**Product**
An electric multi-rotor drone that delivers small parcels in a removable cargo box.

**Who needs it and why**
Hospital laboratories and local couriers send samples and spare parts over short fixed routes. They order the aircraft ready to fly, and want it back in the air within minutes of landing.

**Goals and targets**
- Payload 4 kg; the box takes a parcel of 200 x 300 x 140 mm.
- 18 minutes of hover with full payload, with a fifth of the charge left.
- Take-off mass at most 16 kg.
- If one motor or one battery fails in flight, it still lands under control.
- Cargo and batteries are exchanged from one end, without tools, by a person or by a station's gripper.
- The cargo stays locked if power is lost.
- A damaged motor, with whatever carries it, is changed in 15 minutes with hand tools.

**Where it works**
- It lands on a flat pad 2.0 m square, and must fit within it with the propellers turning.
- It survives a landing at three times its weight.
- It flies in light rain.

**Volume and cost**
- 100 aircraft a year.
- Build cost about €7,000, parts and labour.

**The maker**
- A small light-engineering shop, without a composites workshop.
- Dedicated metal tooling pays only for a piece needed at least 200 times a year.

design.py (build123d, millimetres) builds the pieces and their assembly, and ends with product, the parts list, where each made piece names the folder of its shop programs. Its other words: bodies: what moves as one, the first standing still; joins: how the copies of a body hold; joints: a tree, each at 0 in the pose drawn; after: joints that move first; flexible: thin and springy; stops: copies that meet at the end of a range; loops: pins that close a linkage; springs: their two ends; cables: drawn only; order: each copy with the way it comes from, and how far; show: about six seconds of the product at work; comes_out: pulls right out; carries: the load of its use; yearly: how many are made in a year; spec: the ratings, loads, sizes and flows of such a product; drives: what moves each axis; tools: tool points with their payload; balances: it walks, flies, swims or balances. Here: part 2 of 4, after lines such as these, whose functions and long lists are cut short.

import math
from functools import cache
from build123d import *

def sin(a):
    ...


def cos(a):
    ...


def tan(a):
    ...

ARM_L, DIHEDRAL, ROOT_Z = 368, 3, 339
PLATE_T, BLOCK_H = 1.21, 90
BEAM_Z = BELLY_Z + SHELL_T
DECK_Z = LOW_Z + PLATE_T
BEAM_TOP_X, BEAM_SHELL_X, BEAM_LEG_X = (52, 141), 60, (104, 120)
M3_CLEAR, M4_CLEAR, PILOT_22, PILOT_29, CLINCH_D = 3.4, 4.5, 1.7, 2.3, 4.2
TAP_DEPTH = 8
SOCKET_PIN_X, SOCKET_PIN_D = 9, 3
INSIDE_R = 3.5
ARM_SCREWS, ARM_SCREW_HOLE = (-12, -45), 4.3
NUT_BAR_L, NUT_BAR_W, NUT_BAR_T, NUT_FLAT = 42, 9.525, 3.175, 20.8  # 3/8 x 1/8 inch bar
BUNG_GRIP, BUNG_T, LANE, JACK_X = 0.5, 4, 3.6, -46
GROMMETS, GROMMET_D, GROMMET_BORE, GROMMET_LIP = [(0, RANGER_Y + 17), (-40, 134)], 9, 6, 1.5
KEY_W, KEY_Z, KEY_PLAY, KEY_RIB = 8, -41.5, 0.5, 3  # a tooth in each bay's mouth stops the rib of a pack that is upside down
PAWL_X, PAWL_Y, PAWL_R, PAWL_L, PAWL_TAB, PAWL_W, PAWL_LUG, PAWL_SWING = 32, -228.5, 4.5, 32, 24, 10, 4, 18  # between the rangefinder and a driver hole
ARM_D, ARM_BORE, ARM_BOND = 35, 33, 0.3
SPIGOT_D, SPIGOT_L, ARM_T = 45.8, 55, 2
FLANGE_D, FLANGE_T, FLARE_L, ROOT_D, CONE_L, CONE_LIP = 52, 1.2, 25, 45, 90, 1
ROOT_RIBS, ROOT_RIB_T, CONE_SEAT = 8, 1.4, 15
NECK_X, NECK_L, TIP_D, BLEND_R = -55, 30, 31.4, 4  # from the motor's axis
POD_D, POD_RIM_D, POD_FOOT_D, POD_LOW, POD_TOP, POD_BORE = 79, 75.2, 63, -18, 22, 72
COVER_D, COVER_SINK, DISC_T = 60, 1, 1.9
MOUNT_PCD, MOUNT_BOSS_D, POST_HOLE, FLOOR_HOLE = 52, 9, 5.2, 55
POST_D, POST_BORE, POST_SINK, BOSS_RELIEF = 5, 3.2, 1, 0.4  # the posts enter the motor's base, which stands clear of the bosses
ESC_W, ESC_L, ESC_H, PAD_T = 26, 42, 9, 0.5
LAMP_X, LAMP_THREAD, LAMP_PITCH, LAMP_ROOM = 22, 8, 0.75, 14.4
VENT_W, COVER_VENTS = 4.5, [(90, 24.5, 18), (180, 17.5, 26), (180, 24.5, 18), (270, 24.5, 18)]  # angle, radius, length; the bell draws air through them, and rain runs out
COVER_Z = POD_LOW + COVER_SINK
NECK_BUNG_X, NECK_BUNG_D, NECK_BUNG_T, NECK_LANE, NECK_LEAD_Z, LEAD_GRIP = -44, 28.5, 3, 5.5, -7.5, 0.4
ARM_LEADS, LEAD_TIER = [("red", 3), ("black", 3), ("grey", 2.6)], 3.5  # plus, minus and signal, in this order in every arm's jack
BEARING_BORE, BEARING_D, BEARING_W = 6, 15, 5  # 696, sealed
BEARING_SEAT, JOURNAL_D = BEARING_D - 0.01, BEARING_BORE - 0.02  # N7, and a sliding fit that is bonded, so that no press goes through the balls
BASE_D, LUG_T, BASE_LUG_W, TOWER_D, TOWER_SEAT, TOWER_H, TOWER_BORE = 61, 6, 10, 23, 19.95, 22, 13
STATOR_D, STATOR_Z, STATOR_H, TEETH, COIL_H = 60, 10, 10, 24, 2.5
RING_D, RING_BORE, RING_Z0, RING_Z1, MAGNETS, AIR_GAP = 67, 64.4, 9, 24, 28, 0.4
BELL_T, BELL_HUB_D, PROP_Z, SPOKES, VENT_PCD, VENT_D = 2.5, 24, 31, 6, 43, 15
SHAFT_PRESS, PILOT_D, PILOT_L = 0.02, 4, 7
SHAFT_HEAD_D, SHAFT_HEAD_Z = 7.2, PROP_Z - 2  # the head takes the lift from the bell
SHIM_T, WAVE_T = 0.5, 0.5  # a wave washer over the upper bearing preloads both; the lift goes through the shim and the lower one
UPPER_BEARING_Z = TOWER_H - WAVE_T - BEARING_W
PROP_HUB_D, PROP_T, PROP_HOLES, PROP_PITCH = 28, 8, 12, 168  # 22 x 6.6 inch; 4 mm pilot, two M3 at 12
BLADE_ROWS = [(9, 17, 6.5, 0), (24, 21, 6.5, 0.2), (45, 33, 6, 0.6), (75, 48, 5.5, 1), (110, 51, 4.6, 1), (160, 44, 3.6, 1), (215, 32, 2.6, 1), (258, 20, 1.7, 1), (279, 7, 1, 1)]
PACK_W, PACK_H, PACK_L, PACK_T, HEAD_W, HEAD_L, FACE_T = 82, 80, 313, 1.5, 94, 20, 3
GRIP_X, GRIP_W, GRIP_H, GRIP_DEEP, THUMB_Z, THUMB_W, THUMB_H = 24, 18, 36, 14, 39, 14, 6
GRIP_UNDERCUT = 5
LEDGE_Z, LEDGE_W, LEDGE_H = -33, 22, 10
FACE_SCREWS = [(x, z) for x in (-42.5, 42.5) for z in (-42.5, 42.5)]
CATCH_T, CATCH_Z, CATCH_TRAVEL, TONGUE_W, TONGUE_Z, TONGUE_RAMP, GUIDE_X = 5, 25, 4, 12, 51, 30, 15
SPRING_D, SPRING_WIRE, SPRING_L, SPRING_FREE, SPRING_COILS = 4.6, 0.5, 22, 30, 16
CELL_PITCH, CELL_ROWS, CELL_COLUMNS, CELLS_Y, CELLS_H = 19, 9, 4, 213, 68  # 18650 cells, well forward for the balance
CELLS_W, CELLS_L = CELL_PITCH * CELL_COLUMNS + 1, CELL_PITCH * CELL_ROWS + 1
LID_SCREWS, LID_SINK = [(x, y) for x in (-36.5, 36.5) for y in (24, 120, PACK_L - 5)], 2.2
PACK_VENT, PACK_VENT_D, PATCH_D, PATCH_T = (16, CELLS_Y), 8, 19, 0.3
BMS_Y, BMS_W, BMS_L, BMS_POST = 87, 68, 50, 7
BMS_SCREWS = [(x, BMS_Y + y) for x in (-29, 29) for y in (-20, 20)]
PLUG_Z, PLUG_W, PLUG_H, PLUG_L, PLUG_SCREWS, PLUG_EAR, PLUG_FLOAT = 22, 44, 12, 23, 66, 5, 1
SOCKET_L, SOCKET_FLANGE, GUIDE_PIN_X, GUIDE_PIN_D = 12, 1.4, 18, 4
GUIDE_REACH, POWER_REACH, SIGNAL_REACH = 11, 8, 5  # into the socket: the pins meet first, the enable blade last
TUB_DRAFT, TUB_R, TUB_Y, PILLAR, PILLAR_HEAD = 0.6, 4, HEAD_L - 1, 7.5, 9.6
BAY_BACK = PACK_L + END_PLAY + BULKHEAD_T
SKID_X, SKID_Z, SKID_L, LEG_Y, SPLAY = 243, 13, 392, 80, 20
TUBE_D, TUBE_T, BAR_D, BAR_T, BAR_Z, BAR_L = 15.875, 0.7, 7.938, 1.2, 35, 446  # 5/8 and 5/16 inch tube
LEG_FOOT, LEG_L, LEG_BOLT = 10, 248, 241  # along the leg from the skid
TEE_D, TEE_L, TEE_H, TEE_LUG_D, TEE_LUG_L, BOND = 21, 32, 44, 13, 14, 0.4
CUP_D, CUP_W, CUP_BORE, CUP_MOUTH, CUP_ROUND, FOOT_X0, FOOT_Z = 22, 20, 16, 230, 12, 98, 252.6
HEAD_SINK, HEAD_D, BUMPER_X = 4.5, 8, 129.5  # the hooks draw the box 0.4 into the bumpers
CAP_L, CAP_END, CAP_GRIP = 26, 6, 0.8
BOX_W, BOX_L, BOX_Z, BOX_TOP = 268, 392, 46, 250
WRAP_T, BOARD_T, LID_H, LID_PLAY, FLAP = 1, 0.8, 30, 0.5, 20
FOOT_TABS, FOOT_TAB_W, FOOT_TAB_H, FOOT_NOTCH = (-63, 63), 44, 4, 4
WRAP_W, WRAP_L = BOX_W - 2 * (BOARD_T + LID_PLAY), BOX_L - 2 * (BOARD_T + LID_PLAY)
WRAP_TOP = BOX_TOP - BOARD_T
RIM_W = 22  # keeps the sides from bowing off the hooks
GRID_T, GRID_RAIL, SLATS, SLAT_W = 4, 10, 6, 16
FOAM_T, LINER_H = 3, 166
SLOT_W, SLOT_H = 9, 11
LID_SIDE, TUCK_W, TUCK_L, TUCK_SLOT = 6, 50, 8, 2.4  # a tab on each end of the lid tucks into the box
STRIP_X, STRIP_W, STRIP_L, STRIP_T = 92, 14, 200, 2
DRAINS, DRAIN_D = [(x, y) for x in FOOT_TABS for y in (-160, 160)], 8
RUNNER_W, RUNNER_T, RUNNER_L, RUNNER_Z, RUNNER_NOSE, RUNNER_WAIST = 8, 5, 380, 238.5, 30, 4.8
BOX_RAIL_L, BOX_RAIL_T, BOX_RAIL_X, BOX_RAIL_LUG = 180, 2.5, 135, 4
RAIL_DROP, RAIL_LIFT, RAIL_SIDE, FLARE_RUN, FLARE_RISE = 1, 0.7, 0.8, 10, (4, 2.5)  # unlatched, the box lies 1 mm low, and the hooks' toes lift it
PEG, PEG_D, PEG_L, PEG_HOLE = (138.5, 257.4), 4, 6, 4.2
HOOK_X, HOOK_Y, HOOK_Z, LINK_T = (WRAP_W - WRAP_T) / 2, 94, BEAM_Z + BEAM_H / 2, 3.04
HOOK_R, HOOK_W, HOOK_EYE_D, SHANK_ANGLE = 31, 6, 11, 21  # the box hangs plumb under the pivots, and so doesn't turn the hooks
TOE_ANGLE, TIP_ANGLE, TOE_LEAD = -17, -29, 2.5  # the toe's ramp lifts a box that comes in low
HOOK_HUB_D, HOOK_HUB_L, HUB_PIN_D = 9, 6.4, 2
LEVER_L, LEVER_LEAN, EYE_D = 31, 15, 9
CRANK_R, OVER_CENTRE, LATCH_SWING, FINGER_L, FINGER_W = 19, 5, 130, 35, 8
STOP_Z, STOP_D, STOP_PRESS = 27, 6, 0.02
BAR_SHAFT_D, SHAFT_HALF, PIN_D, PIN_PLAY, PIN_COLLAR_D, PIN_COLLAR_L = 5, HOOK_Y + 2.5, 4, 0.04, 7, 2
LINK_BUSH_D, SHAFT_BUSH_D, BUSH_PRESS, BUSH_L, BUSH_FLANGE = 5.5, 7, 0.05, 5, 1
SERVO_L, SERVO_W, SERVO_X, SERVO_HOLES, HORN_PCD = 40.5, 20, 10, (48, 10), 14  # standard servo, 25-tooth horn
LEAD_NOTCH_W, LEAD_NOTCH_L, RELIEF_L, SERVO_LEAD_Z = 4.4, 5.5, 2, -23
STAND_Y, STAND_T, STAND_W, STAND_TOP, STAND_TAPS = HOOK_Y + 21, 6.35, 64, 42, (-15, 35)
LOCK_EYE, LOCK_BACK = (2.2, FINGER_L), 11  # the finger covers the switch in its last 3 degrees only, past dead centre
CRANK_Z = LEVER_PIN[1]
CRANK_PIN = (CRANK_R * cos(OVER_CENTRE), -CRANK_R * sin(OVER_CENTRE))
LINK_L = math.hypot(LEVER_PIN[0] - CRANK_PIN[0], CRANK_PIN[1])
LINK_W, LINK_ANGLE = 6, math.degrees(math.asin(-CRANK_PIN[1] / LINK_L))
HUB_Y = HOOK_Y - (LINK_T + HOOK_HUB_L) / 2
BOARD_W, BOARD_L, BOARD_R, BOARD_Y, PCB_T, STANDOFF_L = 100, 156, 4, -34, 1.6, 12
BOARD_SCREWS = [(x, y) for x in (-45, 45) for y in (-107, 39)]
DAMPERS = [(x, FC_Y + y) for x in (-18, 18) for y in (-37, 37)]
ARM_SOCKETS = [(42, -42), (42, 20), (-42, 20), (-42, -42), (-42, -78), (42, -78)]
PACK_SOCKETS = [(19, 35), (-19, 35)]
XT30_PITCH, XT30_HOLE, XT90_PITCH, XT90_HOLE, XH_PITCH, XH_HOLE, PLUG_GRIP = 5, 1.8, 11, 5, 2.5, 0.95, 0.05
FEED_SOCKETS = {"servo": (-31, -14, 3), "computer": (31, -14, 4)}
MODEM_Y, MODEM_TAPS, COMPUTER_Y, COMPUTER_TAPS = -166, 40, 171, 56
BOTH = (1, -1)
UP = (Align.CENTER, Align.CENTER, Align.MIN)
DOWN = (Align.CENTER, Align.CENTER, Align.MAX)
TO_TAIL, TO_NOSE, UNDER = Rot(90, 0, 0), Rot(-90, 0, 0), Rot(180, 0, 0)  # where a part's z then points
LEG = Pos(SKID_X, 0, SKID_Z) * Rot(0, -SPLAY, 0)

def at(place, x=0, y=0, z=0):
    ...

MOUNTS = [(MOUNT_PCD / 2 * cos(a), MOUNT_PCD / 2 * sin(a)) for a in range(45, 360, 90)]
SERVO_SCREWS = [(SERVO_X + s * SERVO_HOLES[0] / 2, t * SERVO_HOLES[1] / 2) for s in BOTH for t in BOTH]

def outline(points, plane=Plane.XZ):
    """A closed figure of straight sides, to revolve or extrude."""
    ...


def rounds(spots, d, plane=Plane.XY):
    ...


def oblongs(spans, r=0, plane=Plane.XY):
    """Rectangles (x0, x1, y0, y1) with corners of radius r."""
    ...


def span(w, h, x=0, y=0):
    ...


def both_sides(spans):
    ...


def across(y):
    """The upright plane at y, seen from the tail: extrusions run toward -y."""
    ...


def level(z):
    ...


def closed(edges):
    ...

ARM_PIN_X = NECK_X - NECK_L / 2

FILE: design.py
def make_arm():
    """A stock tube, cut to length; it is drilled through with its root and pod, once they are bonded, and the pod's hollow pin is filled with epoxy."""
    with BuildPart() as arm:
        with BuildSketch(Plane.YZ.offset(-SPIGOT_L)):
            Circle(ARM_D / 2)
            Circle(ARM_BORE / 2, mode=Mode.SUBTRACT)
        extrude(amount=SPIGOT_L + ARM_L + NECK_X)
        extrude(rounds([(x, 0) for x in ARM_SCREWS], ARM_SCREW_HOLE) + rounds([(ARM_L + ARM_PIN_X, 0)], SOCKET_PIN_D), ARM_D, mode=Mode.SUBTRACT)
    return arm.part


@cache
def root_outside():
    flare, tip = (FLARE_L, ROOT_D / 2), (CONE_L, (ARM_D + ARM_BOND) / 2 + CONE_LIP)
    with BuildPart() as root:
        with BuildSketch():
            with BuildLine():
                Polyline(flare, tip, (CONE_L, 0), (-SPIGOT_L, 0), (-SPIGOT_L, SPIGOT_D / 2 - 0.7), (1.2 - SPIGOT_L, SPIGOT_D / 2), (0, SPIGOT_D / 2), (0, FLANGE_D / 2), (FLANGE_T, FLANGE_D / 2))
                Bezier((FLANGE_T, FLANGE_D / 2), (FLANGE_T + 3, ROOT_D / 2 + 0.5), flare)
            make_face()
        revolve(axis=Axis.X)
    return root.part


@cache
def root_bore():
    """The core's room, with the nut bar's channel, less the ribs that the tube is bonded on."""
    mouth, seat_r, seat_x = SPIGOT_D / 2 - ARM_T + 0.4, (ARM_D + ARM_BOND) / 2, CONE_L - CONE_SEAT
    with BuildPart() as bore:
        revolve(outline([(-SPIGOT_L, 0), (-SPIGOT_L, mouth), (0, mouth - 0.5), (FLARE_L, ROOT_D / 2 - ARM_T), (seat_x, seat_r + 0.3), (CONE_L, seat_r + 0.15), (CONE_L, 0)], Plane.XY), Axis.X)
        extrude(oblongs([(-SPIGOT_L, 0, NUT_FLAT, ROOT_D)], 0, Plane.XZ), ROOT_D, both=True, mode=Mode.SUBTRACT)
        extrude(oblongs([(-SPIGOT_L, NUT_BAR_X + NUT_BAR_L / 2, 0, NUT_FLAT)], 0, Plane.XZ), NUT_BAR_W / 2 + 0.2, both=True)
        rib = [(-SPIGOT_L, seat_r + 1), (2 - SPIGOT_L, seat_r), (CONE_L, seat_r), (CONE_L, ROOT_D), (-SPIGOT_L, ROOT_D)]
        for k in range(ROOT_RIBS):
            extrude(outline(rib, Plane.XZ.rotated((360 * (k + 0.5) / ROOT_RIBS, 0, 0))), ROOT_RIB_T / 2, both=True, mode=Mode.SUBTRACT)
    return bore.part


def make_arm_root():
    outside, bore = root_outside(), root_bore()
    with BuildPart() as root:
        add(outside)
        add(bore, mode=Mode.SUBTRACT)
        extrude(rounds([(x, 0) for x in ARM_SCREWS], ARM_SCREW_HOLE), SPIGOT_D, mode=Mode.SUBTRACT)
    return root.part


@cache
def pod_outside():
    end, spigot = NECK_X - NECK_L, (ARM_BORE - ARM_BOND) / 2
    with BuildPart() as pod:
        revolve(outline([(end, 0), (end, spigot - 0.6), (end + 1, spigot), (NECK_X, spigot), (NECK_X, ARM_D / 2), (-25, TIP_D / 2), (-25, 0)], Plane.XY), Axis.X)
        with BuildSketch(Plane.XZ):
            with BuildLine():
                Polyline((POD_FOOT_D / 2, POD_LOW), (0, POD_LOW), (0, POD_TOP), (POD_RIM_D / 2, POD_TOP))
                Spline((POD_RIM_D / 2, POD_TOP), (POD_D / 2, 0), (POD_FOOT_D / 2, POD_LOW), tangents=((0.25, -1), (0, -1), (-1, -0.5)))
            make_face()
        revolve(axis=Axis.Z)
        fillet(pod.edges(Select.NEW), BLEND_R)
    return pod.part


@cache
def pod_bore():
    """The short core's room, through the neck."""
    with BuildPart() as bore:
        revolve(outline([(NECK_X - NECK_L, 0), (NECK_X - NECK_L, ARM_BORE / 2 - ARM_T), (-27, TIP_D / 2 - ARM_T), (-27, 0)], Plane.XY), Axis.X)
    return bore.part


@cache
def pod_room():
    """The bowl, less the four bosses that carry the motor and their ribs."""
    floor = COVER_Z + ARM_T
    with BuildPart() as room:
        with BuildSketch(Plane.XZ):
            with BuildLine():
                Polyline((POD_FOOT_D / 2 - 2, floor), (0, floor), (0, POD_TOP), (POD_BORE / 2 + 0.4, POD_TOP), (POD_BORE / 2, floor + 8))
                Bezier((POD_BORE / 2, floor + 8), (POD_BORE / 2 - 0.1, floor + 2), (POD_FOOT_D / 2 - 2, floor))
            make_face()
        revolve(axis=Axis.Z)
        with Locations(*((x, y, COVER_Z) for x, y in MOUNTS)):
            Cone(MOUNT_BOSS_D / 2 + 0.3, MOUNT_BOSS_D / 2, -COVER_Z - BOSS_RELIEF, align=UP, mode=Mode.SUBTRACT)
        for a in range(45, 360, 90):
            rib = Plane.YZ.rotated((0, 0, a)).offset(MOUNT_PCD / 2 + 3)
            extrude(outline([(-0.9, COVER_Z), (0.9, COVER_Z), (0.6, -1), (-0.6, -1)], rib), 10, mode=Mode.SUBTRACT)
    return room.part


@cache
def pod_openings():
    """From below: the cover's recess, the window for the controller, the lamp and the air, and the holes for the motor's posts."""
    with BuildPart() as openings:
        extrude(rounds([(0, 0)], COVER_D + 0.4, level(POD_LOW)), COVER_SINK)
        with BuildSketch(level(COVER_Z)):
            Circle(FLOOR_HOLE / 2)
            add(rounds(MOUNTS, MOUNT_BOSS_D + 0.8), mode=Mode.SUBTRACT)
            add(rounds([(LAMP_X, 0)], LAMP_ROOM))
        extrude(amount=ARM_T)
        with Locations(*MOUNTS):
            Cone(POST_HOLE / 2 + 0.17, POST_HOLE / 2, -COVER_Z, align=DOWN)
    return openings.part


def make_pod():
    outside, rooms = pod_outside(), (pod_bore(), pod_room(), pod_openings())
    with BuildPart() as pod:
        add(outside)
        for room in rooms:
            add(room, mode=Mode.SUBTRACT)
        extrude(rounds([(ARM_PIN_X, 0)], SOCKET_PIN_D), ARM_D, mode=Mode.SUBTRACT)
    return pod.part


def make_motor_post():
    """Four are bonded in the pod's bosses, flush with the cover's seat; the screws pass through them, and clamp the cover and the motor on their ends."""
    with BuildPart() as spacer:
        with BuildSketch(level(COVER_Z)):
            Circle(POST_D / 2)
            Circle(POST_BORE / 2, mode=Mode.SUBTRACT)
        extrude(amount=POST_SINK - COVER_Z)
    return spacer.part


NUT_BAR_X = sum(ARM_SCREWS) / 2


def make_nut_bar():
    """Bonded in the spigot once the tube is drilled; two screws clamp the root's wall between it and the socket, and their tips lock the tube."""
    with BuildPart() as bar:
        Box(NUT_BAR_L, NUT_BAR_W, NUT_BAR_T)
        extrude(rounds([(x - NUT_BAR_X, 0) for x in ARM_SCREWS], 4), NUT_BAR_T, both=True, mode=Mode.SUBTRACT)
    return bar.part


def make_cable_bung():
    """Shuts the tube, and holds the jack that the arm's leads end in."""
    with BuildPart() as bung:
        with BuildSketch():
            Circle((ARM_BORE + BUNG_GRIP) / 2)
            add(keyed(JACK[0] - BUNG_GRIP, JACK[1] - BUNG_GRIP, 0), mode=Mode.SUBTRACT)
        extrude(amount=BUNG_T)
    return bung.part


def make_neck_bung():
    """Wedged in the pod's neck and tight on each lead, it keeps the rain that runs through the pod out of the tube."""
    with BuildPart() as bung:
        with BuildSketch():
            Circle(NECK_BUNG_D / 2)
            for n, (_, d) in enumerate(ARM_LEADS):
                add(rounds([(NECK_LANE * (1 - n), NECK_LEAD_Z)], d - LEAD_GRIP), mode=Mode.SUBTRACT)
        extrude(amount=NECK_BUNG_T)
    return bung.part


def make_pod_cover():
    with BuildPart() as cover:
        with BuildSketch():
            Circle(COVER_D / 2)
            add(rounds(MOUNTS, M3_CLEAR), mode=Mode.SUBTRACT)
            add(rounds([(LAMP_X, 0)], LAMP_THREAD + 0.2), mode=Mode.SUBTRACT)
            for angle, r, length in COVER_VENTS:
                with PolarLocations(r, 1, angle):
                    SlotOverall(length, VENT_W, rotation=90, mode=Mode.SUBTRACT)
        extrude(amount=DISC_T)
    return cover.part


# ---- Motor
BASE_OUTSIDE = [(BASE_D / 2, 0), (BASE_D / 2, LUG_T), (TOWER_D / 2, LUG_T), (TOWER_D / 2, STATOR_Z), (TOWER_SEAT / 2, STATOR_Z), (TOWER_SEAT / 2, TOWER_H - 0.5), (TOWER_SEAT / 2 - 0.5, TOWER_H)]
BASE_INSIDE = [(BEARING_SEAT / 2 + 0.3, TOWER_H), (BEARING_SEAT / 2, TOWER_H - 0.3), (BEARING_SEAT / 2, UPPER_BEARING_Z), (TOWER_BORE / 2, UPPER_BEARING_Z),
               (TOWER_BORE / 2, BEARING_W), (BEARING_SEAT / 2, BEARING_W), (BEARING_SEAT / 2, 0.3), (BEARING_SEAT / 2 + 0.3, 0)]
BELL_UNDER = [(BEARING_BORE / 2 + 0.3, TOWER_H), (4.3, TOWER_H), (4.3, RING_Z1), (RING_BORE / 2 - 2, RING_Z1), (RING_BORE / 2 - 2, RING_Z1 - 2), (RING_BORE / 2 - 0.33, RING_Z1 - 2),
              (RING_BORE / 2 - 0.03, RING_Z1 - 1.7), (RING_BORE / 2 - 0.03, RING_Z1), (RING_D / 2, RING_Z1)]
BELL_OVER = [(RING_D / 2, RING_Z1 + BELL_T - 1), (RING_D / 2 - 1, RING_Z1 + BELL_T), (BELL_HUB_D / 2 + 2, RING_Z1 + BELL_T), (BELL_HUB_D / 2, RING_Z1 + BELL_T + 2), (BELL_HUB_D / 2, PROP_Z)]
CLIP_GROOVE = (-SHIM_T - 0.75, -SHIM_T)
SHAFT_END = CLIP_GROOVE[0] - 1.5
SHAFT_PROFILE = [(PILOT_D / 2 - 0.5, PROP_Z + PILOT_L), (PILOT_D / 2 - 0.02, PROP_Z + PILOT_L - 0.5), (PILOT_D / 2 - 0.02, PROP_Z - 0.5), (SHAFT_HEAD_D / 2, PROP_Z - 0.5), (SHAFT_HEAD_D / 2, SHAFT_HEAD_Z),
                 ((BEARING_BORE + SHAFT_PRESS) / 2, SHAFT_HEAD_Z), ((BEARING_BORE + SHAFT_PRESS) / 2, TOWER_H + 0.5), (JOURNAL_D / 2, TOWER_H + 0.5),
                 (JOURNAL_D / 2, CLIP_GROOVE[1]), (2.5, CLIP_GROOVE[1]), (2.5, CLIP_GROOVE[0]), (JOURNAL_D / 2, CLIP_GROOVE[0]),
                 (JOURNAL_D / 2, SHAFT_END + 0.4), (JOURNAL_D / 2 - 0.4, SHAFT_END)]
PROP_SCREWS = [(s * PROP_HOLES / 2, 0) for s in BOTH]


def base_cross():
    with BuildSketch() as cross:
        for a in (45, 135):
            Rectangle(BASE_D + 10, BASE_LUG_W, rotation=a)
        fillet([v for v in cross.vertices() if math.hypot(v.X, v.Y) < BASE_LUG_W], 13)
    return cross.sketch


def make_motor_base():
    with BuildPart() as base:
        revolve(outline(BASE_OUTSIDE + BASE_INSIDE), Axis.Z)
        extrude(base_cross(), TOWER_H, mode=Mode.INTERSECT)
        extrude(rounds(MOUNTS, 3), LUG_T, mode=Mode.SUBTRACT)
        extrude(rounds(MOUNTS, POST_HOLE), POST_SINK, mode=Mode.SUBTRACT)
    return base.part


def make_bell():
    with BuildPart() as bell:
        revolve(outline([*BELL_UNDER, *BELL_OVER, (BEARING_BORE / 2, PROP_Z), (BEARING_BORE / 2, TOWER_H + 0.3)]), Axis.Z)
        with BuildSketch():
            with PolarLocations(VENT_PCD / 2, SPOKES, 30):
                Circle(VENT_D / 2)
            add(rounds(PROP_SCREWS, 3))
        extrude(amount=PROP_Z, mode=Mode.SUBTRACT)
        extrude(rounds([(0, 0)], SHAFT_HEAD_D + 0.1, level(PROP_Z)), SHAFT_HEAD_Z - PROP_Z, mode=Mode.SUBTRACT)
    return bell.part


def make_motor_shaft():
    with BuildPart() as shaft:
        revolve(outline([(0, PROP_Z + PILOT_L), *SHAFT_PROFILE, (0, SHAFT_END)]), Axis.Z)
    return shaft.part


def make_propeller_cap():
    with BuildPart() as cap:
        with BuildSketch():
            Circle(BELL_HUB_D / 2)
            add(rounds(PROP_SCREWS, M3_CLEAR), mode=Mode.SUBTRACT)
        extrude(amount=DISC_T)
    return cap.part


def make_stator():
    with BuildPart() as stator:
        with BuildSketch(level(STATOR_Z)):
            Circle(STATOR_D / 2)
            with PolarLocations(STATOR_D / 2 - 4, TEETH, 180 / TEETH):
                Rectangle(12, 1.2, mode=Mode.SUBTRACT)
            Circle(10, mode=Mode.SUBTRACT)
        extrude(amount=STATOR_H)
        with PolarLocations(STATOR_D / 2 - 5.5, TEETH):
            with Locations((0, 0, STATOR_Z + STATOR_H / 2)):
                Box(8, 3.9, STATOR_H + 2 * COIL_H)
    return stator.part


def make_magnet_ring():
    inner = STATOR_D / 2 + AIR_GAP
    with BuildPart() as ring:
        with BuildSketch(level(RING_Z0)):
            Circle(RING_D / 2)
            Circle(RING_BORE / 2, mode=Mode.SUBTRACT)
        extrude(amount=RING_Z1 - RING_Z0)
        with PolarLocations(inner + 1, MAGNETS):
            with Locations((0, 0, STATOR_Z + STATOR_H / 2)):
                Box(2, 5.6, STATOR_H + 1)
    return ring.part


def propeller(hand):
    """Two twisted, cambered blades; hand 1 turns counterclockwise seen from above."""
    sections = []
    for r, chord, thick, share in BLADE_ROWS:
        angle = share * math.degrees(math.atan(PROP_PITCH / (2 * math.pi * r)))
        foil = [(1, 0.03), (0.7, 0.52), (0.35, 0.72), (0.1, 0.45), (0, 0), (0.1, -0.26), (0.35, -0.28), (0.7, -0.14), (1, -0.03)]
        points = [Vector(r, (0.42 - u) * chord, (v - 0.2) * thick).rotate(Axis.X, angle) for u, v in foil]
        sections.append(Face(closed([Edge.make_spline([Vector(p.X, hand * p.Y, p.Z + PROP_T / 2) for p in points])])))
    with BuildPart() as prop:
        blade = loft(sections)
        add(blade.rotate(Axis.Z, 180))
        Cylinder(PROP_HUB_D / 2, PROP_T, align=UP)
        extrude(rounds([(0, 0)], PILOT_D) + rounds(PROP_SCREWS, 3.2), PROP_T, mode=Mode.SUBTRACT)
    return prop.part


def make_ccw_propeller():
    return propeller(1)


def make_cw_propeller():
    return propeller(-1)


# ---- Battery pack
CATCH_Y = FACE_T + 0.2 + CATCH_T / 2
TONGUE_HEEL = CATCH_Y - CATCH_T / 2 + 0.8 + (CATCH_TRAVEL + 0.2) / tan(TONGUE_RAMP)
LID_Z = PACK_H / 2 - PACK_T
FLOOR_Z = PACK_T - PACK_H / 2


def drafted(size, top, bottom, r, way=-1):
    """An upright oblong of the tub, given at its top: it narrows downward by the draft, or with way 1 widens."""
    return extrude(oblongs([size], r, level(top)), bottom - top, taper=-way * TUB_DRAFT, mode=Mode.PRIVATE)


def tub_form(wall):
    form = drafted((wall - PACK_W / 2, PACK_W / 2 - wall, TUB_Y + wall, PACK_L - wall), LID_Z, wall - PACK_H / 2, TUB_R - wall)
    return form.fillet(PACK_T + 0.6 - wall, form.faces().sort_by(Axis.Z)[0].edges())


def pillar(x, y, wall):
    """Where the side steps in under a lid screw; the end ones run into the corners."""
    s, half = math.copysign(1, x), PILLAR / 2 - wall
    return (x - s * half, s * PACK_W, TUB_Y - 5 if y < TUB_Y + PILLAR else y - half, PACK_L + 5 if y > PACK_L - PILLAR else y + half)


def plug_window():
    return oblongs([span(PLUG_W + 0.2, PLUG_H + 0.2, 0, PLUG_Z)], 3, across(PACK_L))


def key_groove(wall=0):
    return (-KEY_W / 2 - KEY_PLAY - wall, KEY_W / 2 + KEY_PLAY + wall, -HEAD_W / 2, KEY_Z + KEY_PLAY + wall)


def make_pack_tub():
    boss_top, outside, room, window = PACK_H / 2 - LID_SINK - PACK_T, tub_form(0), tub_form(PACK_T), plug_window()
    with BuildPart() as tub:
        add(outside)
        add(room, mode=Mode.SUBTRACT)
        for x, y in LID_SCREWS:
            add(drafted(pillar(x, y, 0), boss_top, FLOOR_Z, 2, 1))
        add(outside, mode=Mode.INTERSECT)
        for x, y in LID_SCREWS:
            add(drafted(pillar(x, y, PACK_T), boss_top - PILLAR_HEAD, -PACK_H / 2, 0.5, 1), mode=Mode.SUBTRACT)
        extrude(rounds(LID_SCREWS, PILOT_22, level(boss_top)), 0.8 - PILLAR_HEAD, mode=Mode.SUBTRACT)
        # ribs before and behind the cells, and posts for the protection board
        for s in BOTH:
            add(drafted(span(40, 1, 0, CELLS_Y + s * (CELLS_L / 2 + 0.8)), FLOOR_Z + 12, FLOOR_Z, 0, 1))
        with Locations(*((x, y, FLOOR_Z) for x, y in BMS_SCREWS)):
            Cone(2.7, 2.5, BMS_POST, align=UP)
        extrude(rounds(BMS_SCREWS, PILOT_22, level(FLOOR_Z)), BMS_POST, mode=Mode.SUBTRACT)
        extrude(window, 2 * PACK_T, mode=Mode.SUBTRACT)
    return tub.part


def make_pack_head():
    """Bonded over the end of the tub and its lid; it holds the catch and its spring."""
    inner, guide, floor, tub = HEAD_W - 2 * PACK_T, CATCH_Y + CATCH_T / 2 + 0.2, TUB_Y - PACK_T, tub_form(0)
    with BuildPart() as head:
        extrude(oblongs([span(HEAD_W, HEAD_W)], 3.5, across(HEAD_L)), HEAD_L - FACE_T)
        extrude(oblongs([span(inner, inner)], 2, across(floor)), HEAD_L, mode=Mode.SUBTRACT)
        extrude(oblongs([span(7, 7, x, z) for x, z in FACE_SCREWS] + [(-4.2, 4.2, 0, CATCH_Z - CATCH_TRAVEL - 1)], 1, across(floor)), floor - FACE_T)
        extrude(oblongs([key_groove(PACK_T)], 0, across(floor)), floor - FACE_T)
        extrude(oblongs([key_groove()], 0, across(HEAD_L)), HEAD_L, mode=Mode.SUBTRACT)
        extrude(rounds(FACE_SCREWS, PILOT_22, across(FACE_T)), -9, mode=Mode.SUBTRACT)
        extrude(oblongs([(x - 1, x + 1, CATCH_Z - 2, inner / 2) for x in (-GUIDE_X, 0, GUIDE_X)], 0, across(floor)), floor - guide)
        extrude(oblongs([(-2.6, 2.6, CATCH_Z - SPRING_L, CATCH_Z)], 0, across(guide)), guide, mode=Mode.SUBTRACT)
        extrude(oblongs([span(TONGUE_W + 0.5, 2 * PACK_T, s * GRIP_X, (inner + HEAD_W) / 4) for s in BOTH], 0, across(TONGUE_HEEL + 0.4)), HEAD_L, mode=Mode.SUBTRACT)
        add(tub, mode=Mode.SUBTRACT)
        extrude(oblongs([(-PACK_W / 2, PACK_W / 2, LID_Z, PACK_H / 2 + 0.2)], 0, across(HEAD_L)), HEAD_L - TUB_Y, mode=Mode.SUBTRACT)
    return head.part


def make_pack_lid():
    """Flame-retardant powder, sealed by paint. Its skirt lies in a bead of silicone in the tub, and its rib keys the pack. The pack breathes through a hole under a membrane."""
    inset, rows = PACK_T + 0.8, sorted({y for _, y in LID_SCREWS})
    skirt = [span(1, b - a - PILLAR - 2, s * (PACK_W / 2 - inset), (a + b) / 2) for a, b in zip(rows, rows[1:]) for s in BOTH]
    skirt += [span(PACK_W - 2 * PILLAR - 4, 1, 0, y) for y in (TUB_Y + inset, PACK_L - inset)]
    with BuildPart() as lid:
        extrude(oblongs([(-PACK_W / 2 + 0.2, PACK_W / 2 - 0.2, TUB_Y + 0.1, PACK_L - 0.2)], TUB_R - 0.2, level(LID_Z)), PACK_T)
        extrude(oblongs(skirt, 0, level(LID_Z)), -3)
        extrude(oblongs([(-KEY_RIB / 2, KEY_RIB / 2, HEAD_L + 0.3, PACK_L - 0.2)], 0, level(PACK_H / 2)), KEY_RIB)
        extrude(oblongs([span(PACK_T, CELLS_L, s * 24, CELLS_Y) for s in BOTH], 0, level(LID_Z)), FLOOR_Z + CELLS_H - LID_Z)
        extrude(oblongs([span(7, 6.4, x - math.copysign(0.7, x), y) for x, y in LID_SCREWS], 2.5, level(LID_Z)), -LID_SINK)
        extrude(rounds(LID_SCREWS, 4.8, level(PACK_H / 2)), -LID_SINK, mode=Mode.SUBTRACT)
        extrude(rounds(LID_SCREWS, 2.5, level(PACK_H / 2)), -10, mode=Mode.SUBTRACT)
        extrude(rounds([PACK_VENT], PACK_VENT_D, level(LID_Z)), PACK_T, mode=Mode.SUBTRACT)
    return lid.part


def make_pack_face():
    def pockets(wall):
        return [span(GRIP_W + GRIP_UNDERCUT + 2 * wall, GRIP_H + 2 * wall, s * (GRIP_X - GRIP_UNDERCUT / 2)) for s in BOTH]

    with BuildPart() as face:
        extrude(oblongs([span(HEAD_W, HEAD_W)], 3.5, across(FACE_T)), FACE_T)
        chamfer(face.faces().sort_by(Axis.Y)[0].edges(), 0.8)
        extrude(oblongs([span(GRIP_W + 11, HEAD_W - 6, s * GRIP_X) for s in BOTH], 4, across(0)), 1.5)
        extrude(oblongs(pockets(PACK_T), 6.5, across(FACE_T)), FACE_T - GRIP_DEEP - PACK_T)
        extrude(oblongs(pockets(0), 5, across(GRIP_DEEP)), GRIP_DEEP - FACE_T, mode=Mode.SUBTRACT)
        extrude(oblongs([span(GRIP_W, GRIP_H, s * GRIP_X) for s in BOTH], 5, across(FACE_T)), FACE_T + 2, mode=Mode.SUBTRACT)
        for s in BOTH:
            ledge = [(0, LEDGE_Z + LEDGE_H / 2 + 2), (-6, LEDGE_Z - LEDGE_H / 2 + 2), (-6, LEDGE_Z - LEDGE_H / 2), (0, LEDGE_Z - LEDGE_H / 2)]
            extrude(outline(ledge, Plane.YZ.offset(s * GRIP_X)), LEDGE_W / 2, both=True)
        low, high = THUMB_Z - THUMB_H / 2 - CATCH_TRAVEL, THUMB_Z + THUMB_H / 2 + 0.3
        extrude(oblongs(both_sides([(GRIP_X - THUMB_W / 2 - 0.25, GRIP_X + THUMB_W / 2 + 0.25, low, high)]), 0, across(FACE_T)), 6, mode=Mode.SUBTRACT)
        extrude(rounds(FACE_SCREWS, 2.5, across(FACE_T)) + oblongs([key_groove()], 0, across(FACE_T)), FACE_T, mode=Mode.SUBTRACT)
    return face.part


def make_pack_catch():
    front, back, top = CATCH_Y - CATCH_T / 2, CATCH_Y + CATCH_T / 2, HEAD_W / 2 - PACK_T
    with BuildPart() as catch:
        extrude(oblongs([(-GRIP_X - THUMB_W / 2, GRIP_X + THUMB_W / 2, CATCH_Z, top)], 0, across(back)), CATCH_T)
        extrude(oblongs([span(THUMB_W, THUMB_H, s * GRIP_X, THUMB_Z) for s in BOTH], 1, across(front)), front + 6)
        for s in BOTH:
            tongue = [(front, top), (TONGUE_HEEL, top), (TONGUE_HEEL, TONGUE_Z - CATCH_TRAVEL - 0.2), (front + 0.8, TONGUE_Z), (front, TONGUE_Z)]
            extrude(outline(tongue, Plane.YZ.offset(s * GRIP_X)), TONGUE_W / 2, both=True)
        extrude(rounds([(0, CATCH_Y)], SPRING_D - 2 * SPRING_WIRE - 0.5, level(CATCH_Z)), -5)
    return catch.part


def make_catch_spring():
    with BuildPart() as spring:
        with BuildSketch():
            Circle(SPRING_D / 2)
            Circle(SPRING_D / 2 - SPRING_WIRE, mode=Mode.SUBTRACT)
        extrude(amount=SPRING_L)
    return spring.part


def make_cell_block():
    with BuildPart() as cells:
        with BuildSketch():
            with GridLocations(CELL_PITCH, CELL_PITCH, CELL_COLUMNS, CELL_ROWS):
                Circle(9.1)
        extrude(amount=CELLS_H)
        for z in (0, CELLS_H - 8):
            extrude(oblongs([span(CELLS_W, CELLS_L)], 3, level(z)), 8)
        chamfer(cells.faces().sort_by(Axis.Z)[0].outer_wire().edges(), 0.35)
    return cells.part


def make_protection_board():
    with BuildPart() as board:
        extrude(oblongs([span(BMS_W, BMS_L)], 2), PCB_T)
        extrude(oblongs([span(46, 28, 0, -4)], 0, level(PCB_T)), 5)
        extrude(oblongs([span(2, 28, x, -4) for x in range(-22, 23, 11)], 0, level(PCB_T + 5)), 6)
        extrude(oblongs([span(12.5, 10, 16, 17)], 1, level(PCB_T)), 6.7)  # the fuse
        extrude(rounds([(x, y - BMS_Y) for x, y in BMS_SCREWS], 2.5), PCB_T, mode=Mode.SUBTRACT)
    return board.part


POWER_BLADES = [span(2, 8, s * x) for x in (8, 12) for s in BOTH]
SIGNAL_BLADES = [span(1, 4, s * x) for x in (1.5, 4.5) for s in BOTH]  # wake, enable and the bus
GUIDE_PINS = [(s * GUIDE_PIN_X, 0) for s in BOTH]


def make_pack_socket():
    """Its flange lies on the outside of the tub, in sealant, and takes the mating force; barbs hold it against the pull."""
    with BuildPart() as socket:
        extrude(oblongs([span(PLUG_W, PLUG_H)], 3, across(0)), SOCKET_L)
        extrude(oblongs([span(PLUG_W + 6, PLUG_H + 5)], 4, across(0)), -SOCKET_FLANGE)
        for s in BOTH:
            extrude(outline([(-PACK_T - 0.25, s * PLUG_H / 2), (-PACK_T - 0.25, s * (PLUG_H / 2 + 0.6)), (-7, s * PLUG_H / 2)], Plane.YZ), 4, both=True)
        extrude(oblongs(POWER_BLADES + SIGNAL_BLADES, 0, across(SOCKET_FLANGE)), POWER_REACH + 1, mode=Mode.SUBTRACT)
        extrude(rounds(GUIDE_PINS, GUIDE_PIN_D + 0.1, across(SOCKET_FLANGE)), GUIDE_REACH + 1, mode=Mode.SUBTRACT)
    return socket.part


def make_bay_plug():
    """Floats by its ears in two grommets; its tapered pins draw it into line before the blades meet."""
    face = BAY_BACK - PACK_L - SOCKET_FLANGE
    with BuildPart() as plug:
        extrude(oblongs([span(PLUG_W, PLUG_H)], 3, across(PLUG_FLOAT)), PLUG_FLOAT + face - 0.2)
        for blades, reach, tip in ((SIGNAL_BLADES, SIGNAL_REACH, 0.3), (POWER_BLADES, POWER_REACH, 0.7)):
            extrude(oblongs([(x0 + 0.05, x1 - 0.05, z0 + 0.1, z1 - 0.1) for x0, x1, z0, z1 in blades], 0, across(0)), face + reach)
            chamfer(plug.faces().group_by(Axis.Y)[0].edges(), tip)
        extrude(rounds(GUIDE_PINS, GUIDE_PIN_D, across(0)), face + GUIDE_REACH - 3)
        with Locations(*(Pos(x, 3 - face - GUIDE_REACH, z) * TO_TAIL for x, z in GUIDE_PINS)):
            Cone(GUIDE_PIN_D / 2, 0.7, 3, align=UP)
        extrude(oblongs([span(PLUG_W + 4, PLUG_H + 8)], 2, across(PLUG_FLOAT)), PLUG_FLOAT - PLUG_L)
        extrude(oblongs([span(PLUG_SCREWS + 14, 14)], 6, across(PLUG_EAR)), -PLATE_T)
        extrude(rounds([(s * PLUG_SCREWS / 2, 0) for s in BOTH], GROMMET_D, across(PLUG_EAR)), -PLATE_T, mode=Mode.SUBTRACT)
    return plug.part


# ---- Landing gear
def tube(d, length, wall=TUBE_T):
    with BuildPart() as part:
        with BuildSketch():
            Circle(d / 2)
            Circle(d / 2 - wall, mode=Mode.SUBTRACT)
        extrude(amount=length)
    return part.part


def make_leg():
    with BuildPart() as leg:
        add(tube(TUBE_D, LEG_L))
        extrude(rounds([(0, LEG_BOLT - LEG_FOOT)], 3.2, Plane.XZ), TUBE_D, both=True, mode=Mode.SUBTRACT)
    return leg.part


def make_skid():
    return tube(TUBE_D, SKID_L)


def make_cross_bar():
    return tube(BAR_D, BAR_L, BAR_T)


def make_tee():
    leg, bar = Plane(Rot(0, -SPLAY, 0)), Plane.YZ.offset(BAR_L / 2 - SKID_X)
    with BuildPart() as tee:
        Cylinder(TEE_D / 2, TEE_L, rotation=(90, 0, 0))
        extrude(rounds([(0, 0)], TEE_D - 0.4, leg), TEE_H)
        extrude(rounds([(0, BAR_Z - SKID_Z)], TEE_LUG_D, bar.offset(-TEE_LUG_L)), TEE_LUG_L + 10)
        for plane, d, deep in ((Plane.XZ.offset(TEE_L / 2), TUBE_D, TEE_L), (leg.offset(TEE_H), TUBE_D, TEE_H - LEG_FOOT),
                               (Plane((bar.origin.X - TEE_LUG_L, 0, BAR_Z - SKID_Z), z_dir=(-1, 0, 0)), BAR_D, TEE_LUG_L)):
            with Locations(plane):
                CounterSinkHole((d + BOND) / 2, (d + BOND) / 2 + 0.5, deep, 90)
    return tee.part


def make_skid_cap():
    bore = (TUBE_D - CAP_GRIP) / 2
    with BuildPart() as cap:
        with BuildSketch(Plane.XZ) as section:
            Polygon((0, 0), (bore, 0), (bore, CAP_END + 1 - CAP_L), (bore + 0.8, CAP_END - CAP_L), (SKID_Z, CAP_END - CAP_L), (SKID_Z, CAP_END), (0, CAP_END), align=None)
            fillet(section.vertices().group_by(Axis.Y)[-1].sort_by(Axis.X)[-1], 7)
        revolve(axis=Axis.Z)
    return cap.part


def leg_socket_sketch():
    inner, outer = (at(LEG, s * CUP_D / 2, 0, CUP_MOUTH)[::2] for s in (-1, 1))
    rise = lambda p, z: (p[0] - (z - p[1]) * tan(SPLAY), z)
    with BuildSketch() as side:
        Polygon((FOOT_X0, BEAM_Z), (FOOT_X0, FOOT_Z), rise(inner, FOOT_Z), inner, outer, rise(outer, BEAM_Z), align=None)
        fillet(side.vertices().sort_by_distance(rise(inner, FOOT_Z))[0], INSIDE_R)
        fillet(side.vertices().group_by(Axis.Y)[-1].sort_by(Axis.X)[-1], 5)
    return side.sketch

def make_leg_socket():
    mouth, side = Plane(LEG * Pos(0, 0, CUP_MOUTH) * UNDER), leg_socket_sketch()
    with BuildPart() as socket:
        extrude(Plane.XZ * side, CUP_W / 2, both=True)
        with BuildSketch(mouth):
            Rectangle(CUP_D + 1, CUP_W + 1)
            Circle(CUP_D / 2 - 0.2, mode=Mode.SUBTRACT)
        extrude(amount=-CUP_ROUND + 4, mode=Mode.SUBTRACT)
        with Locations(mouth):
            CounterSinkHole(CUP_BORE / 2, CUP_BORE / 2 + 0.5, LEG_FOOT + LEG_L - CUP_MOUTH, 90)
        extrude(rounds([at(LEG, 0, 0, LEG_BOLT)[::2]], 3.2, Plane.XZ) + rounds([PEG], PEG_HOLE, Plane.XZ), CUP_W, both=True, mode=Mode.SUBTRACT)
        extrude(rounds([(x, 0) for x in BEAM_LEG_X], M4_CLEAR, level(BEAM_Z)), -20, mode=Mode.SUBTRACT)
        extrude(rounds([(x, 0) for x in BEAM_LEG_X], HEAD_D, level(FOOT_Z + HEAD_SINK)), -20, mode=Mode.SUBTRACT)
    return socket.part


def make_box_rail():
    """A channel with flared mouths between two leg sockets; the legs' bolts and two pegs hold it."""
    low, high, back = RUNNER_Z - RAIL_DROP, RUNNER_Z + RUNNER_T + RAIL_LIFT, WRAP_W / 2 + RUNNER_W + RAIL_SIDE
    end, face, (bolt_x, _, bolt_z) = BOX_RAIL_L / 2, LEG_Y - CUP_W / 2, at(LEG, 0, 0, LEG_BOLT)

    def flared(wall):
        half = [(end - FLARE_RUN, low - wall), (end, low - wall - FLARE_RISE[0]), (end, high + wall + FLARE_RISE[1]), (end - FLARE_RUN, high + wall)]
        return outline(half + [(-y, z) for y, z in half[::-1]], Plane.YZ.offset(BOX_RAIL_X))

    lug = [(BOX_RAIL_X, low - BOX_RAIL_T), (bolt_x + 4.5, low - BOX_RAIL_T), (bolt_x + 4.5, bolt_z + 4), (PEG[0] + 4, PEG[1] + 3), (BOX_RAIL_X, PEG[1] + 3)]
    with BuildPart() as rail:
        extrude(flared(BOX_RAIL_T), back + BOX_RAIL_T - BOX_RAIL_X, dir=(1, 0, 0))
        for s in BOTH:
            extrude(outline(lug, across(s * face)), BOX_RAIL_LUG, dir=(0, -s, 0))
            extrude(rounds([PEG], PEG_D, across(s * face)), PEG_L, dir=(0, s, 0))
            extrude(outline([(back, s * (end - FLARE_RUN)), (back + 1.2, s * end), (back, s * end)], level(low)), high - low, dir=(0, 0, 1), mode=Mode.SUBTRACT)
        extrude(flared(0), back - BOX_RAIL_X, dir=(1, 0, 0), mode=Mode.SUBTRACT)
        chamfer([e for e in rail.edges().filter_by(GeomType.CIRCLE) if abs(e.center().Y) > face + 1], 0.5)
        extrude(rounds([(bolt_x, bolt_z)], M3_CLEAR, Plane.XZ), LEG_Y, both=True, mode=Mode.SUBTRACT)
    return rail.part


# ---- Cargo latch
def polar(r, a):
    """From a hook's pivot: a runs from straight down, outward."""
    return (r * sin(a), -r * cos(a))


def hook_sketch(lever):
    mid, back, nose = HOOK_R + HOOK_W / 2, HOOK_R + HOOK_W, HOOK_R + TOE_LEAD
    with BuildSketch() as hook:
        with BuildLine():
            ThreePointArc(polar(HOOK_R, SHANK_ANGLE), polar(HOOK_R, 0), polar(HOOK_R, TOE_ANGLE))
            Line(polar(HOOK_R, TOE_ANGLE), polar(nose, TIP_ANGLE))
            ThreePointArc(polar(nose, TIP_ANGLE), polar((nose + back) / 2, TIP_ANGLE - 2.4), polar(back, TIP_ANGLE))
            ThreePointArc(polar(back, TIP_ANGLE), polar(back, 0), polar(back, SHANK_ANGLE))
            Line(polar(back, SHANK_ANGLE), polar(HOOK_R, SHANK_ANGLE))
        make_face()
        Circle(HOOK_EYE_D / 2)
        with Locations(polar(mid / 2, SHANK_ANGLE)):
            SlotCenterToCenter(mid, HOOK_W, rotation=SHANK_ANGLE - 90)
        if lever:
            with Locations(polar(-LEVER_L / 2, -LEVER_LEAN)):
                SlotCenterToCenter(LEVER_L, EYE_D, rotation=90 - LEVER_LEAN)
            add(rounds([polar(-LEVER_L, -LEVER_LEAN)], PIN_D + 0.1), mode=Mode.SUBTRACT)
        fillet(hook.vertices().sort_by_distance(polar(HOOK_R, SHANK_ANGLE - 5.5))[0], 1.5)
        Circle(BAR_SHAFT_D / 2 + 0.1, mode=Mode.SUBTRACT)
    return hook.sketch


def make_hook():
    with BuildPart() as hook:
        extrude(hook_sketch(False), LINK_T / 2, both=True)
    return hook.part


def make_lever_hook():
    with BuildPart() as hook:
        extrude(hook_sketch(True), LINK_T / 2, both=True)
    return hook.part


SHAFT_TIP = [(BAR_SHAFT_D / 2 - 0.5, SHAFT_HALF), (BAR_SHAFT_D / 2, SHAFT_HALF - 0.5)]
HUB_BORE = BAR_SHAFT_D + 0.03
PIN_GROOVE = PIN_COLLAR_L + LINK_T + 0.2
PIN_PROFILE = [((PIN_D - PIN_PLAY) / 2 - 0.3, PIN_GROOVE + 1.85), ((PIN_D - PIN_PLAY) / 2, PIN_GROOVE + 1.55), ((PIN_D - PIN_PLAY) / 2, PIN_GROOVE + 0.7), (1.6, PIN_GROOVE + 0.7),
               (1.6, PIN_GROOVE), ((PIN_D - PIN_PLAY) / 2, PIN_GROOVE), ((PIN_D - PIN_PLAY) / 2, PIN_COLLAR_L), (PIN_COLLAR_D / 2, PIN_COLLAR_L), (PIN_COLLAR_D / 2, 0),
               (PIN_D / 2, 0), (PIN_D / 2, -2.7), (PIN_D / 2 - 0.3, -3)]


def make_hook_shaft():
    with BuildPart() as shaft:
        revolve(outline([(0, SHAFT_HALF), *SHAFT_TIP, *((r, -z) for r, z in SHAFT_TIP[::-1]), (0, -SHAFT_HALF)]), Axis.Z)
        extrude(rounds([(0, s * HUB_Y) for s in BOTH], HUB_PIN_D, Plane.YZ), BAR_SHAFT_D, both=True, mode=Mode.SUBTRACT)
    return shaft.part


def make_hook_hub():
    with BuildPart() as hub:
        Cylinder(HOOK_HUB_D / 2, HOOK_HUB_L)
        Cylinder(HUB_BORE / 2, HOOK_HUB_L, mode=Mode.SUBTRACT)
        extrude(rounds([(0, 0)], HUB_PIN_D, Plane.YZ), HOOK_HUB_D, both=True, mode=Mode.SUBTRACT)
    return hub.part


def make_link_pin():
    with BuildPart() as pin:
        revolve(outline([(0, PIN_PROFILE[0][1]), *PIN_PROFILE, (0, PIN_PROFILE[-1][1])]), Axis.Z)
    return pin.part


LINK_EYES = [(0, 0), (LINK_L, 0)]
CRANK_PINS = [(s * CRANK_PIN[0], s * CRANK_PIN[1]) for s in BOTH]
HORN_SCREWS = [(0, s * HORN_PCD / 2) for s in BOTH]


def make_link():
    with BuildPart() as link:
        with BuildSketch() as side:
            add(oblongs([(0, LINK_L, -LINK_W / 2, LINK_W / 2)]))
            add(rounds(LINK_EYES, EYE_D + 1))
            fillet([v for v in side.vertices() if abs(abs(v.Y) - LINK_W / 2) < 0.01], 6)
            add(rounds(LINK_EYES, LINK_BUSH_D), mode=Mode.SUBTRACT)
        extrude(amount=LINK_T / 2, both=True)
    return link.part


def make_crank():
    with BuildPart() as crank:
        with BuildSketch():
            Circle(HORN_PCD / 2 + 4.5)
            SlotCenterToCenter(2 * CRANK_R, EYE_D, rotation=-OVER_CENTRE)
            with Locations((0, FINGER_L / 2)):
                SlotCenterToCenter(FINGER_L, FINGER_W, rotation=90)
            add(rounds(CRANK_PINS, PIN_D + 0.1) + rounds(HORN_SCREWS, M3_CLEAR) + rounds([(0, 0)], 6.2), mode=Mode.SUBTRACT)
        extrude(amount=LINK_T / 2, both=True)
    return crank.part


STOP_PIN = ((FINGER_W + STOP_D) / 2, STOP_Z)


def stand_sketch():
    """Seen from the tail, about the servo's shaft."""
    x0, x1, foot, shoulder_z = SERVO_X - STAND_W / 2, SERVO_X + STAND_W / 2, DECK_Z - CRANK_Z, SERVO_W / 2 + 4
    with BuildSketch() as stand:
        Polygon((x0, foot), (x1, foot), (x1, shoulder_z), (12, STAND_TOP), (-6, STAND_TOP), (x0, shoulder_z), align=None)
        fillet([v for v in stand.vertices() if v.Y > 0], 5)
        add(oblongs([span(SERVO_L + 0.5, SERVO_W + 0.5, SERVO_X)], 2.2), mode=Mode.SUBTRACT)
        with Locations((SERVO_X - SERVO_L / 2, 0)):
            SlotOverall(2 * LEAD_NOTCH_L, LEAD_NOTCH_W, mode=Mode.SUBTRACT)  # lets the servo's lead through
    return stand.sketch


def make_servo_stand():
    side = stand_sketch()
    with BuildPart() as stand:
        extrude(side, -STAND_T, dir=(0, 0, 1))
        extrude(rounds(SERVO_SCREWS, 3) + rounds([STOP_PIN], STOP_D - STOP_PRESS) + rounds([LOCK_EYE], 5), -STAND_T, mode=Mode.SUBTRACT)
        extrude(rounds([(x, -STAND_T / 2) for x in STAND_TAPS], 3, across(DECK_Z - CRANK_Z)), -TAP_DEPTH, mode=Mode.SUBTRACT)
    return stand.part


HORN_Z = STAND_Y - HOOK_Y - LINK_T / 2


def make_servo_case():
    with BuildPart() as case:
        extrude(oblongs([span(SERVO_L, SERVO_W, SERVO_X)], 2.2, level(-27.5)), 38)
        extrude(oblongs([span(54, SERVO_W - 1, SERVO_X)], 2), 2.5)
        extrude(oblongs([span(2 * RELIEF_L, LEAD_NOTCH_W - 0.6, SERVO_X - SERVO_L / 2)], 1, level(SERVO_LEAD_Z)), 3, both=True)
        extrude(rounds([(0, 0)], 14, level(10.5)), 2)
        extrude(rounds([(0, 0)], 6, level(12.5)), -8, mode=Mode.SUBTRACT)
        extrude(rounds(SERVO_SCREWS, 4), 2.5, mode=Mode.SUBTRACT)
    return case.part


def make_servo_horn():
    with BuildPart() as horn:
        revolve(outline([(0, 4.6), (2.97, 4.6), (2.97, 12.6), (4.5, 12.6), (4.5, HORN_Z - 5), (10, HORN_Z - 5), (10, HORN_Z), (3, HORN_Z), (3, HORN_Z + 2), (0, HORN_Z + 2)]), Axis.Z)
        extrude(rounds(HORN_SCREWS, 3, level(HORN_Z)), -5, mode=Mode.SUBTRACT)
    return horn.part


def make_box_pawl():
    """Hangs behind the box's lid by its own weight, apart from the latch; its tab, pressed down, lifts it over the box."""
    def lowered(y, z):
        return (y * cos(PAWL_SWING) + z * sin(PAWL_SWING), z * cos(PAWL_SWING) - y * sin(PAWL_SWING))

    # the arm as it lies when lifted; its end stays within a circle about the pin, so that it clears the lid
    arm = [(0, -PAWL_R), (PAWL_L - 0.5, -5.5), (PAWL_L, -1), (4.5, PAWL_R - 0.5), (4, PAWL_R), (0, PAWL_R)]
    side = [(-PAWL_TAB, 2), (-6, -3), *(lowered(y, z) for y, z in arm), (0, PAWL_R), (-PAWL_TAB, PAWL_R)]
    with BuildPart() as pawl:
        extrude(outline(side, Plane.YZ), PAWL_W / 2, both=True)
        extrude(rounds([(0, 0)], SOCKET_PIN_D + 0.1, Plane.YZ), PAWL_W, both=True, mode=Mode.SUBTRACT)
    return pawl.part


# ---- Cargo box: folded polypropylene sheet
def flange(length, width, t, plane):
    """A quarter bend of radius t and a straight leg. The plane's origin is on the outer face where the bend starts; its x leads into the bend, its y inward."""
    with BuildSketch(plane) as side:
        with BuildLine():
            RadiusArc((0, 0), (2 * t, 2 * t), -2 * t)
            Polyline((2 * t, 2 * t), (2 * t, length), (t, length), (t, 2 * t))
            RadiusArc((t, 2 * t), (0, t), t)
            Line((0, t), (0, 0))
        make_face()
    return extrude(side.sketch, width / 2, both=True, mode=Mode.PRIVATE)


def edge_plane(x, y, angle):
    return Plane((x, y, 0), x_dir=(cos(angle), sin(angle), 0), z_dir=(sin(angle), -cos(angle), 0))


SLOT_TOP = HOOK_Z - HOOK_R
WRAP_H = WRAP_TOP - BOX_Z
END_W, END_H = WRAP_W - 2 * WRAP_T, WRAP_H - 2 * WRAP_T
END_FLAPS = [(-108, 40), (0, 76), (108, 40)]  # middle and width of the flaps between the tongues


def make_box_wrap():
    flat = WRAP_W / 2 - 2 * WRAP_T
    with BuildPart() as wrap:
        with BuildSketch():
            Rectangle(2 * flat, WRAP_L)
            add(oblongs([span(FOOT_TAB_W + 1, 2 * FOOT_NOTCH, x, s * WRAP_L / 2) for x in FOOT_TABS for s in BOTH]), mode=Mode.SUBTRACT)
            add(rounds(DRAINS, DRAIN_D), mode=Mode.SUBTRACT)
        extrude(amount=WRAP_T)
        for a in (0, 180):
            add(flange(WRAP_H - 2 * WRAP_T, WRAP_L, WRAP_T, edge_plane(flat * cos(a), 0, a)))
        for s in BOTH:
            add(flange(RIM_W, WRAP_L, WRAP_T, Plane((s * WRAP_W / 2, 0, WRAP_H - 2 * WRAP_T), x_dir=(0, 0, 1), z_dir=(0, -s, 0))))
        extrude(oblongs([span(SLOT_W, SLOT_H, s * HOOK_Y, SLOT_TOP - SLOT_H / 2 - BOX_Z) for s in BOTH], 1, Plane.YZ), BOX_W, both=True, mode=Mode.SUBTRACT)
    return wrap.part


def make_box_runner():
    """Welded along a side. The hooks' shanks shut only into its waists, that is with the box at its stops."""
    end, lead = RUNNER_L / 2, RUNNER_W - RUNNER_WAIST
    half = [(RUNNER_W, HOOK_Y - SLOT_W / 2 - lead), (RUNNER_WAIST, HOOK_Y - SLOT_W / 2), (RUNNER_WAIST, HOOK_Y + SLOT_W / 2), (RUNNER_W, HOOK_Y + SLOT_W / 2 + lead),
            (RUNNER_W, end - RUNNER_NOSE), (3, end), (0, end)]
    with BuildPart() as runner:
        extrude(outline(half + [(x, -y) for x, y in half[::-1]], Plane.XY), RUNNER_T, dir=(0, 0, 1))
    return runner.part


def make_floor_strip():
    with BuildPart() as strip:
        extrude(oblongs([span(STRIP_W, STRIP_L)], 4), STRIP_T)
    return strip.part


def tuck_slot():
    return oblongs([span(TUCK_W + 2, TUCK_SLOT, 0, END_H / 2 + WRAP_T - LID_H - TUCK_SLOT / 2 + 0.05)], 0.7)


def end_tongues():
    low, tip = -END_H / 2 + 2 * BOARD_T, -END_H / 2 - WRAP_T - FOOT_TAB_H
    half = FOOT_TAB_W / 2
    return [[(x - half, low), (x - half, tip + FOOT_TAB_H), (x - half + 10, tip), (x + half - 10, tip), (x + half, tip + FOOT_TAB_H), (x + half, low)] for x in FOOT_TABS]


def make_box_end():
    x, y = END_W / 2 - 2 * BOARD_T, END_H / 2 - 2 * BOARD_T
    with BuildPart() as end:
        with BuildSketch():
            Rectangle(2 * x, 2 * y)
            for tongue in end_tongues():
                Polygon(*tongue, align=None)
            add(tuck_slot(), mode=Mode.SUBTRACT)
        extrude(amount=BOARD_T)
        for a in (0, 180):
            add(flange(FLAP, 2 * y - 2, BOARD_T, edge_plane(x * cos(a), 0, a)))
        add(flange(FLAP, 2 * x - 2, BOARD_T, edge_plane(0, y, 90)))
        for middle, width in END_FLAPS:
            add(flange(FLAP, width, BOARD_T, edge_plane(middle, -y, 270)))
    return end.part


def make_box_lid():
    x, y = BOX_W / 2 - 2 * BOARD_T, BOX_L / 2 - 2 * BOARD_T
    with BuildPart() as lid:
        Box(2 * x, 2 * y, BOARD_T, align=UP)
        for a in (0, 180):
            add(flange(LID_SIDE, 2 * y - 1, BOARD_T, edge_plane(x * cos(a), 0, a)))
            add(flange(LID_H, 2 * x - 1, BOARD_T, edge_plane(0, y * cos(a), a + 90)))
        for s in BOTH:
            add(flange(TUCK_L, TUCK_W, BOARD_T, Plane((0, s * BOX_L / 2, LID_H), x_dir=(0, 0, 1), z_dir=(s, 0, 0))))
    return lid.part


LINER_W, LINER_L = END_W - 2 * BOARD_T, WRAP_L - 2 * BOARD_T
GRID_W, GRID_L = END_W - 2 * WRAP_T - 1, WRAP_L - 2 * FLAP - 1


def make_floor_grid():
    """Lies between the ends' flaps, and carries the load across to the sides."""
    pitch = (GRID_L - SLAT_W) / (SLATS - 1)
    with BuildPart() as grid:
        with BuildSketch():
            RectangleRounded(GRID_W, GRID_L, 4)
            with GridLocations(0, pitch, 1, SLATS - 1):
                RectangleRounded(GRID_W - 2 * GRID_RAIL, pitch - SLAT_W, 8, mode=Mode.SUBTRACT)
        extrude(amount=GRID_T)
    return grid.part


def make_liner():
    x, y = LINER_W / 2 - 2 * FOAM_T, LINER_L / 2 - 2 * FOAM_T
    with BuildPart() as liner:
        Box(2 * x, 2 * y, FOAM_T, align=UP)
        for a in (0, 180):
            add(flange(LINER_H, 2 * y - 1, FOAM_T, edge_plane(x * cos(a), 0, a)))
            add(flange(LINER_H, 2 * x - 1, FOAM_T, edge_plane(0, y * cos(a), a + 90)))
    return liner.part


# ---- Electronics
def make_distribution_board():
    with BuildPart() as board:
        with BuildSketch():
            add(oblongs([span(BOARD_W, BOARD_L, 0, BOARD_Y)], BOARD_R))
            add(rounds(BOARD_SCREWS + DAMPERS, 3.2), mode=Mode.SUBTRACT)
            add(rounds([(x, y + s * XT30_PITCH / 2) for x, y in ARM_SOCKETS for s in BOTH], XT30_HOLE), mode=Mode.SUBTRACT)
            add(rounds([(x + s * XT90_PITCH / 2, y) for x, y in PACK_SOCKETS for s in BOTH], XT90_HOLE), mode=Mode.SUBTRACT)
            add(rounds([(x, y + XH_PITCH * (k - (pins - 1) / 2)) for x, y, pins in FEED_SOCKETS.values() for k in range(pins)], XH_HOLE), mode=Mode.SUBTRACT)
        extrude(amount=PCB_T)
    return board.part


XT30, XT90, JACK = (10.2, 5.2, 7, 9), (22.4, 10.8, 13, 15), (15, 5.5, 10, 7)  # width, depth, height of the socket and of the plug


def gh(pins):
    """JST GH, 1.25 mm pitch."""
    return (3.25 + 1.25 * pins, 4.2, 4.2, 3)


def xh(pins):
    """JST XH, 2.5 mm pitch."""
    return (2.4 + XH_PITCH * pins, 5.75, 7, 2.8)


def keyed(w, d, z):
    return outline([(-w / 2, -d / 2), (w / 2 - d / 4, -d / 2), (w / 2, -d / 4), (w / 2, d / 4), (w / 2 - d / 4, d / 2), (-w / 2, d / 2)], level(z))


def make_socket(w, d, high, _):
    with BuildPart() as socket:
        extrude(keyed(w, d, 0), high)
        extrude(keyed(w - 1.4, d - 1.4, high), -high + 1.5, mode=Mode.SUBTRACT)
    return socket.part


def make_plug(w, d, high, grip):
    with BuildPart() as plug:
        extrude(keyed(w, d, high), grip)
        extrude(keyed(w - 1.4 + PLUG_GRIP, d - 1.4 + PLUG_GRIP, high), -high + 2)
    return plug.part


def module(w, d, h, r, taps=0, fins=0):
    """A cased unit on z = 0, with two tapped holes in its underside and cooling fins on top."""
    with BuildPart() as unit:
        extrude(oblongs([span(w, d)], r), h)
        if taps:
            extrude(rounds([(s * taps / 2, 0) for s in BOTH], 3), 6, mode=Mode.SUBTRACT)
        if fins:
            extrude(oblongs([span(1.5, d - 2 * r, x) for x in range(6 - w // 2, w // 2 - 5, 5)], 0, level(h)), fins)
    return unit.part


def make_speed_controller():
    return module(ESC_W, ESC_L, ESC_H, 2.5)


def make_thermal_pad():
    return module(ESC_W, ESC_L, PAD_T, 2.5)


def make_modem():
    return module(52, 36, 14, 3, MODEM_TAPS, 4)


def make_computer():
    return module(68, 40, 18, 3, COMPUTER_TAPS, 10)
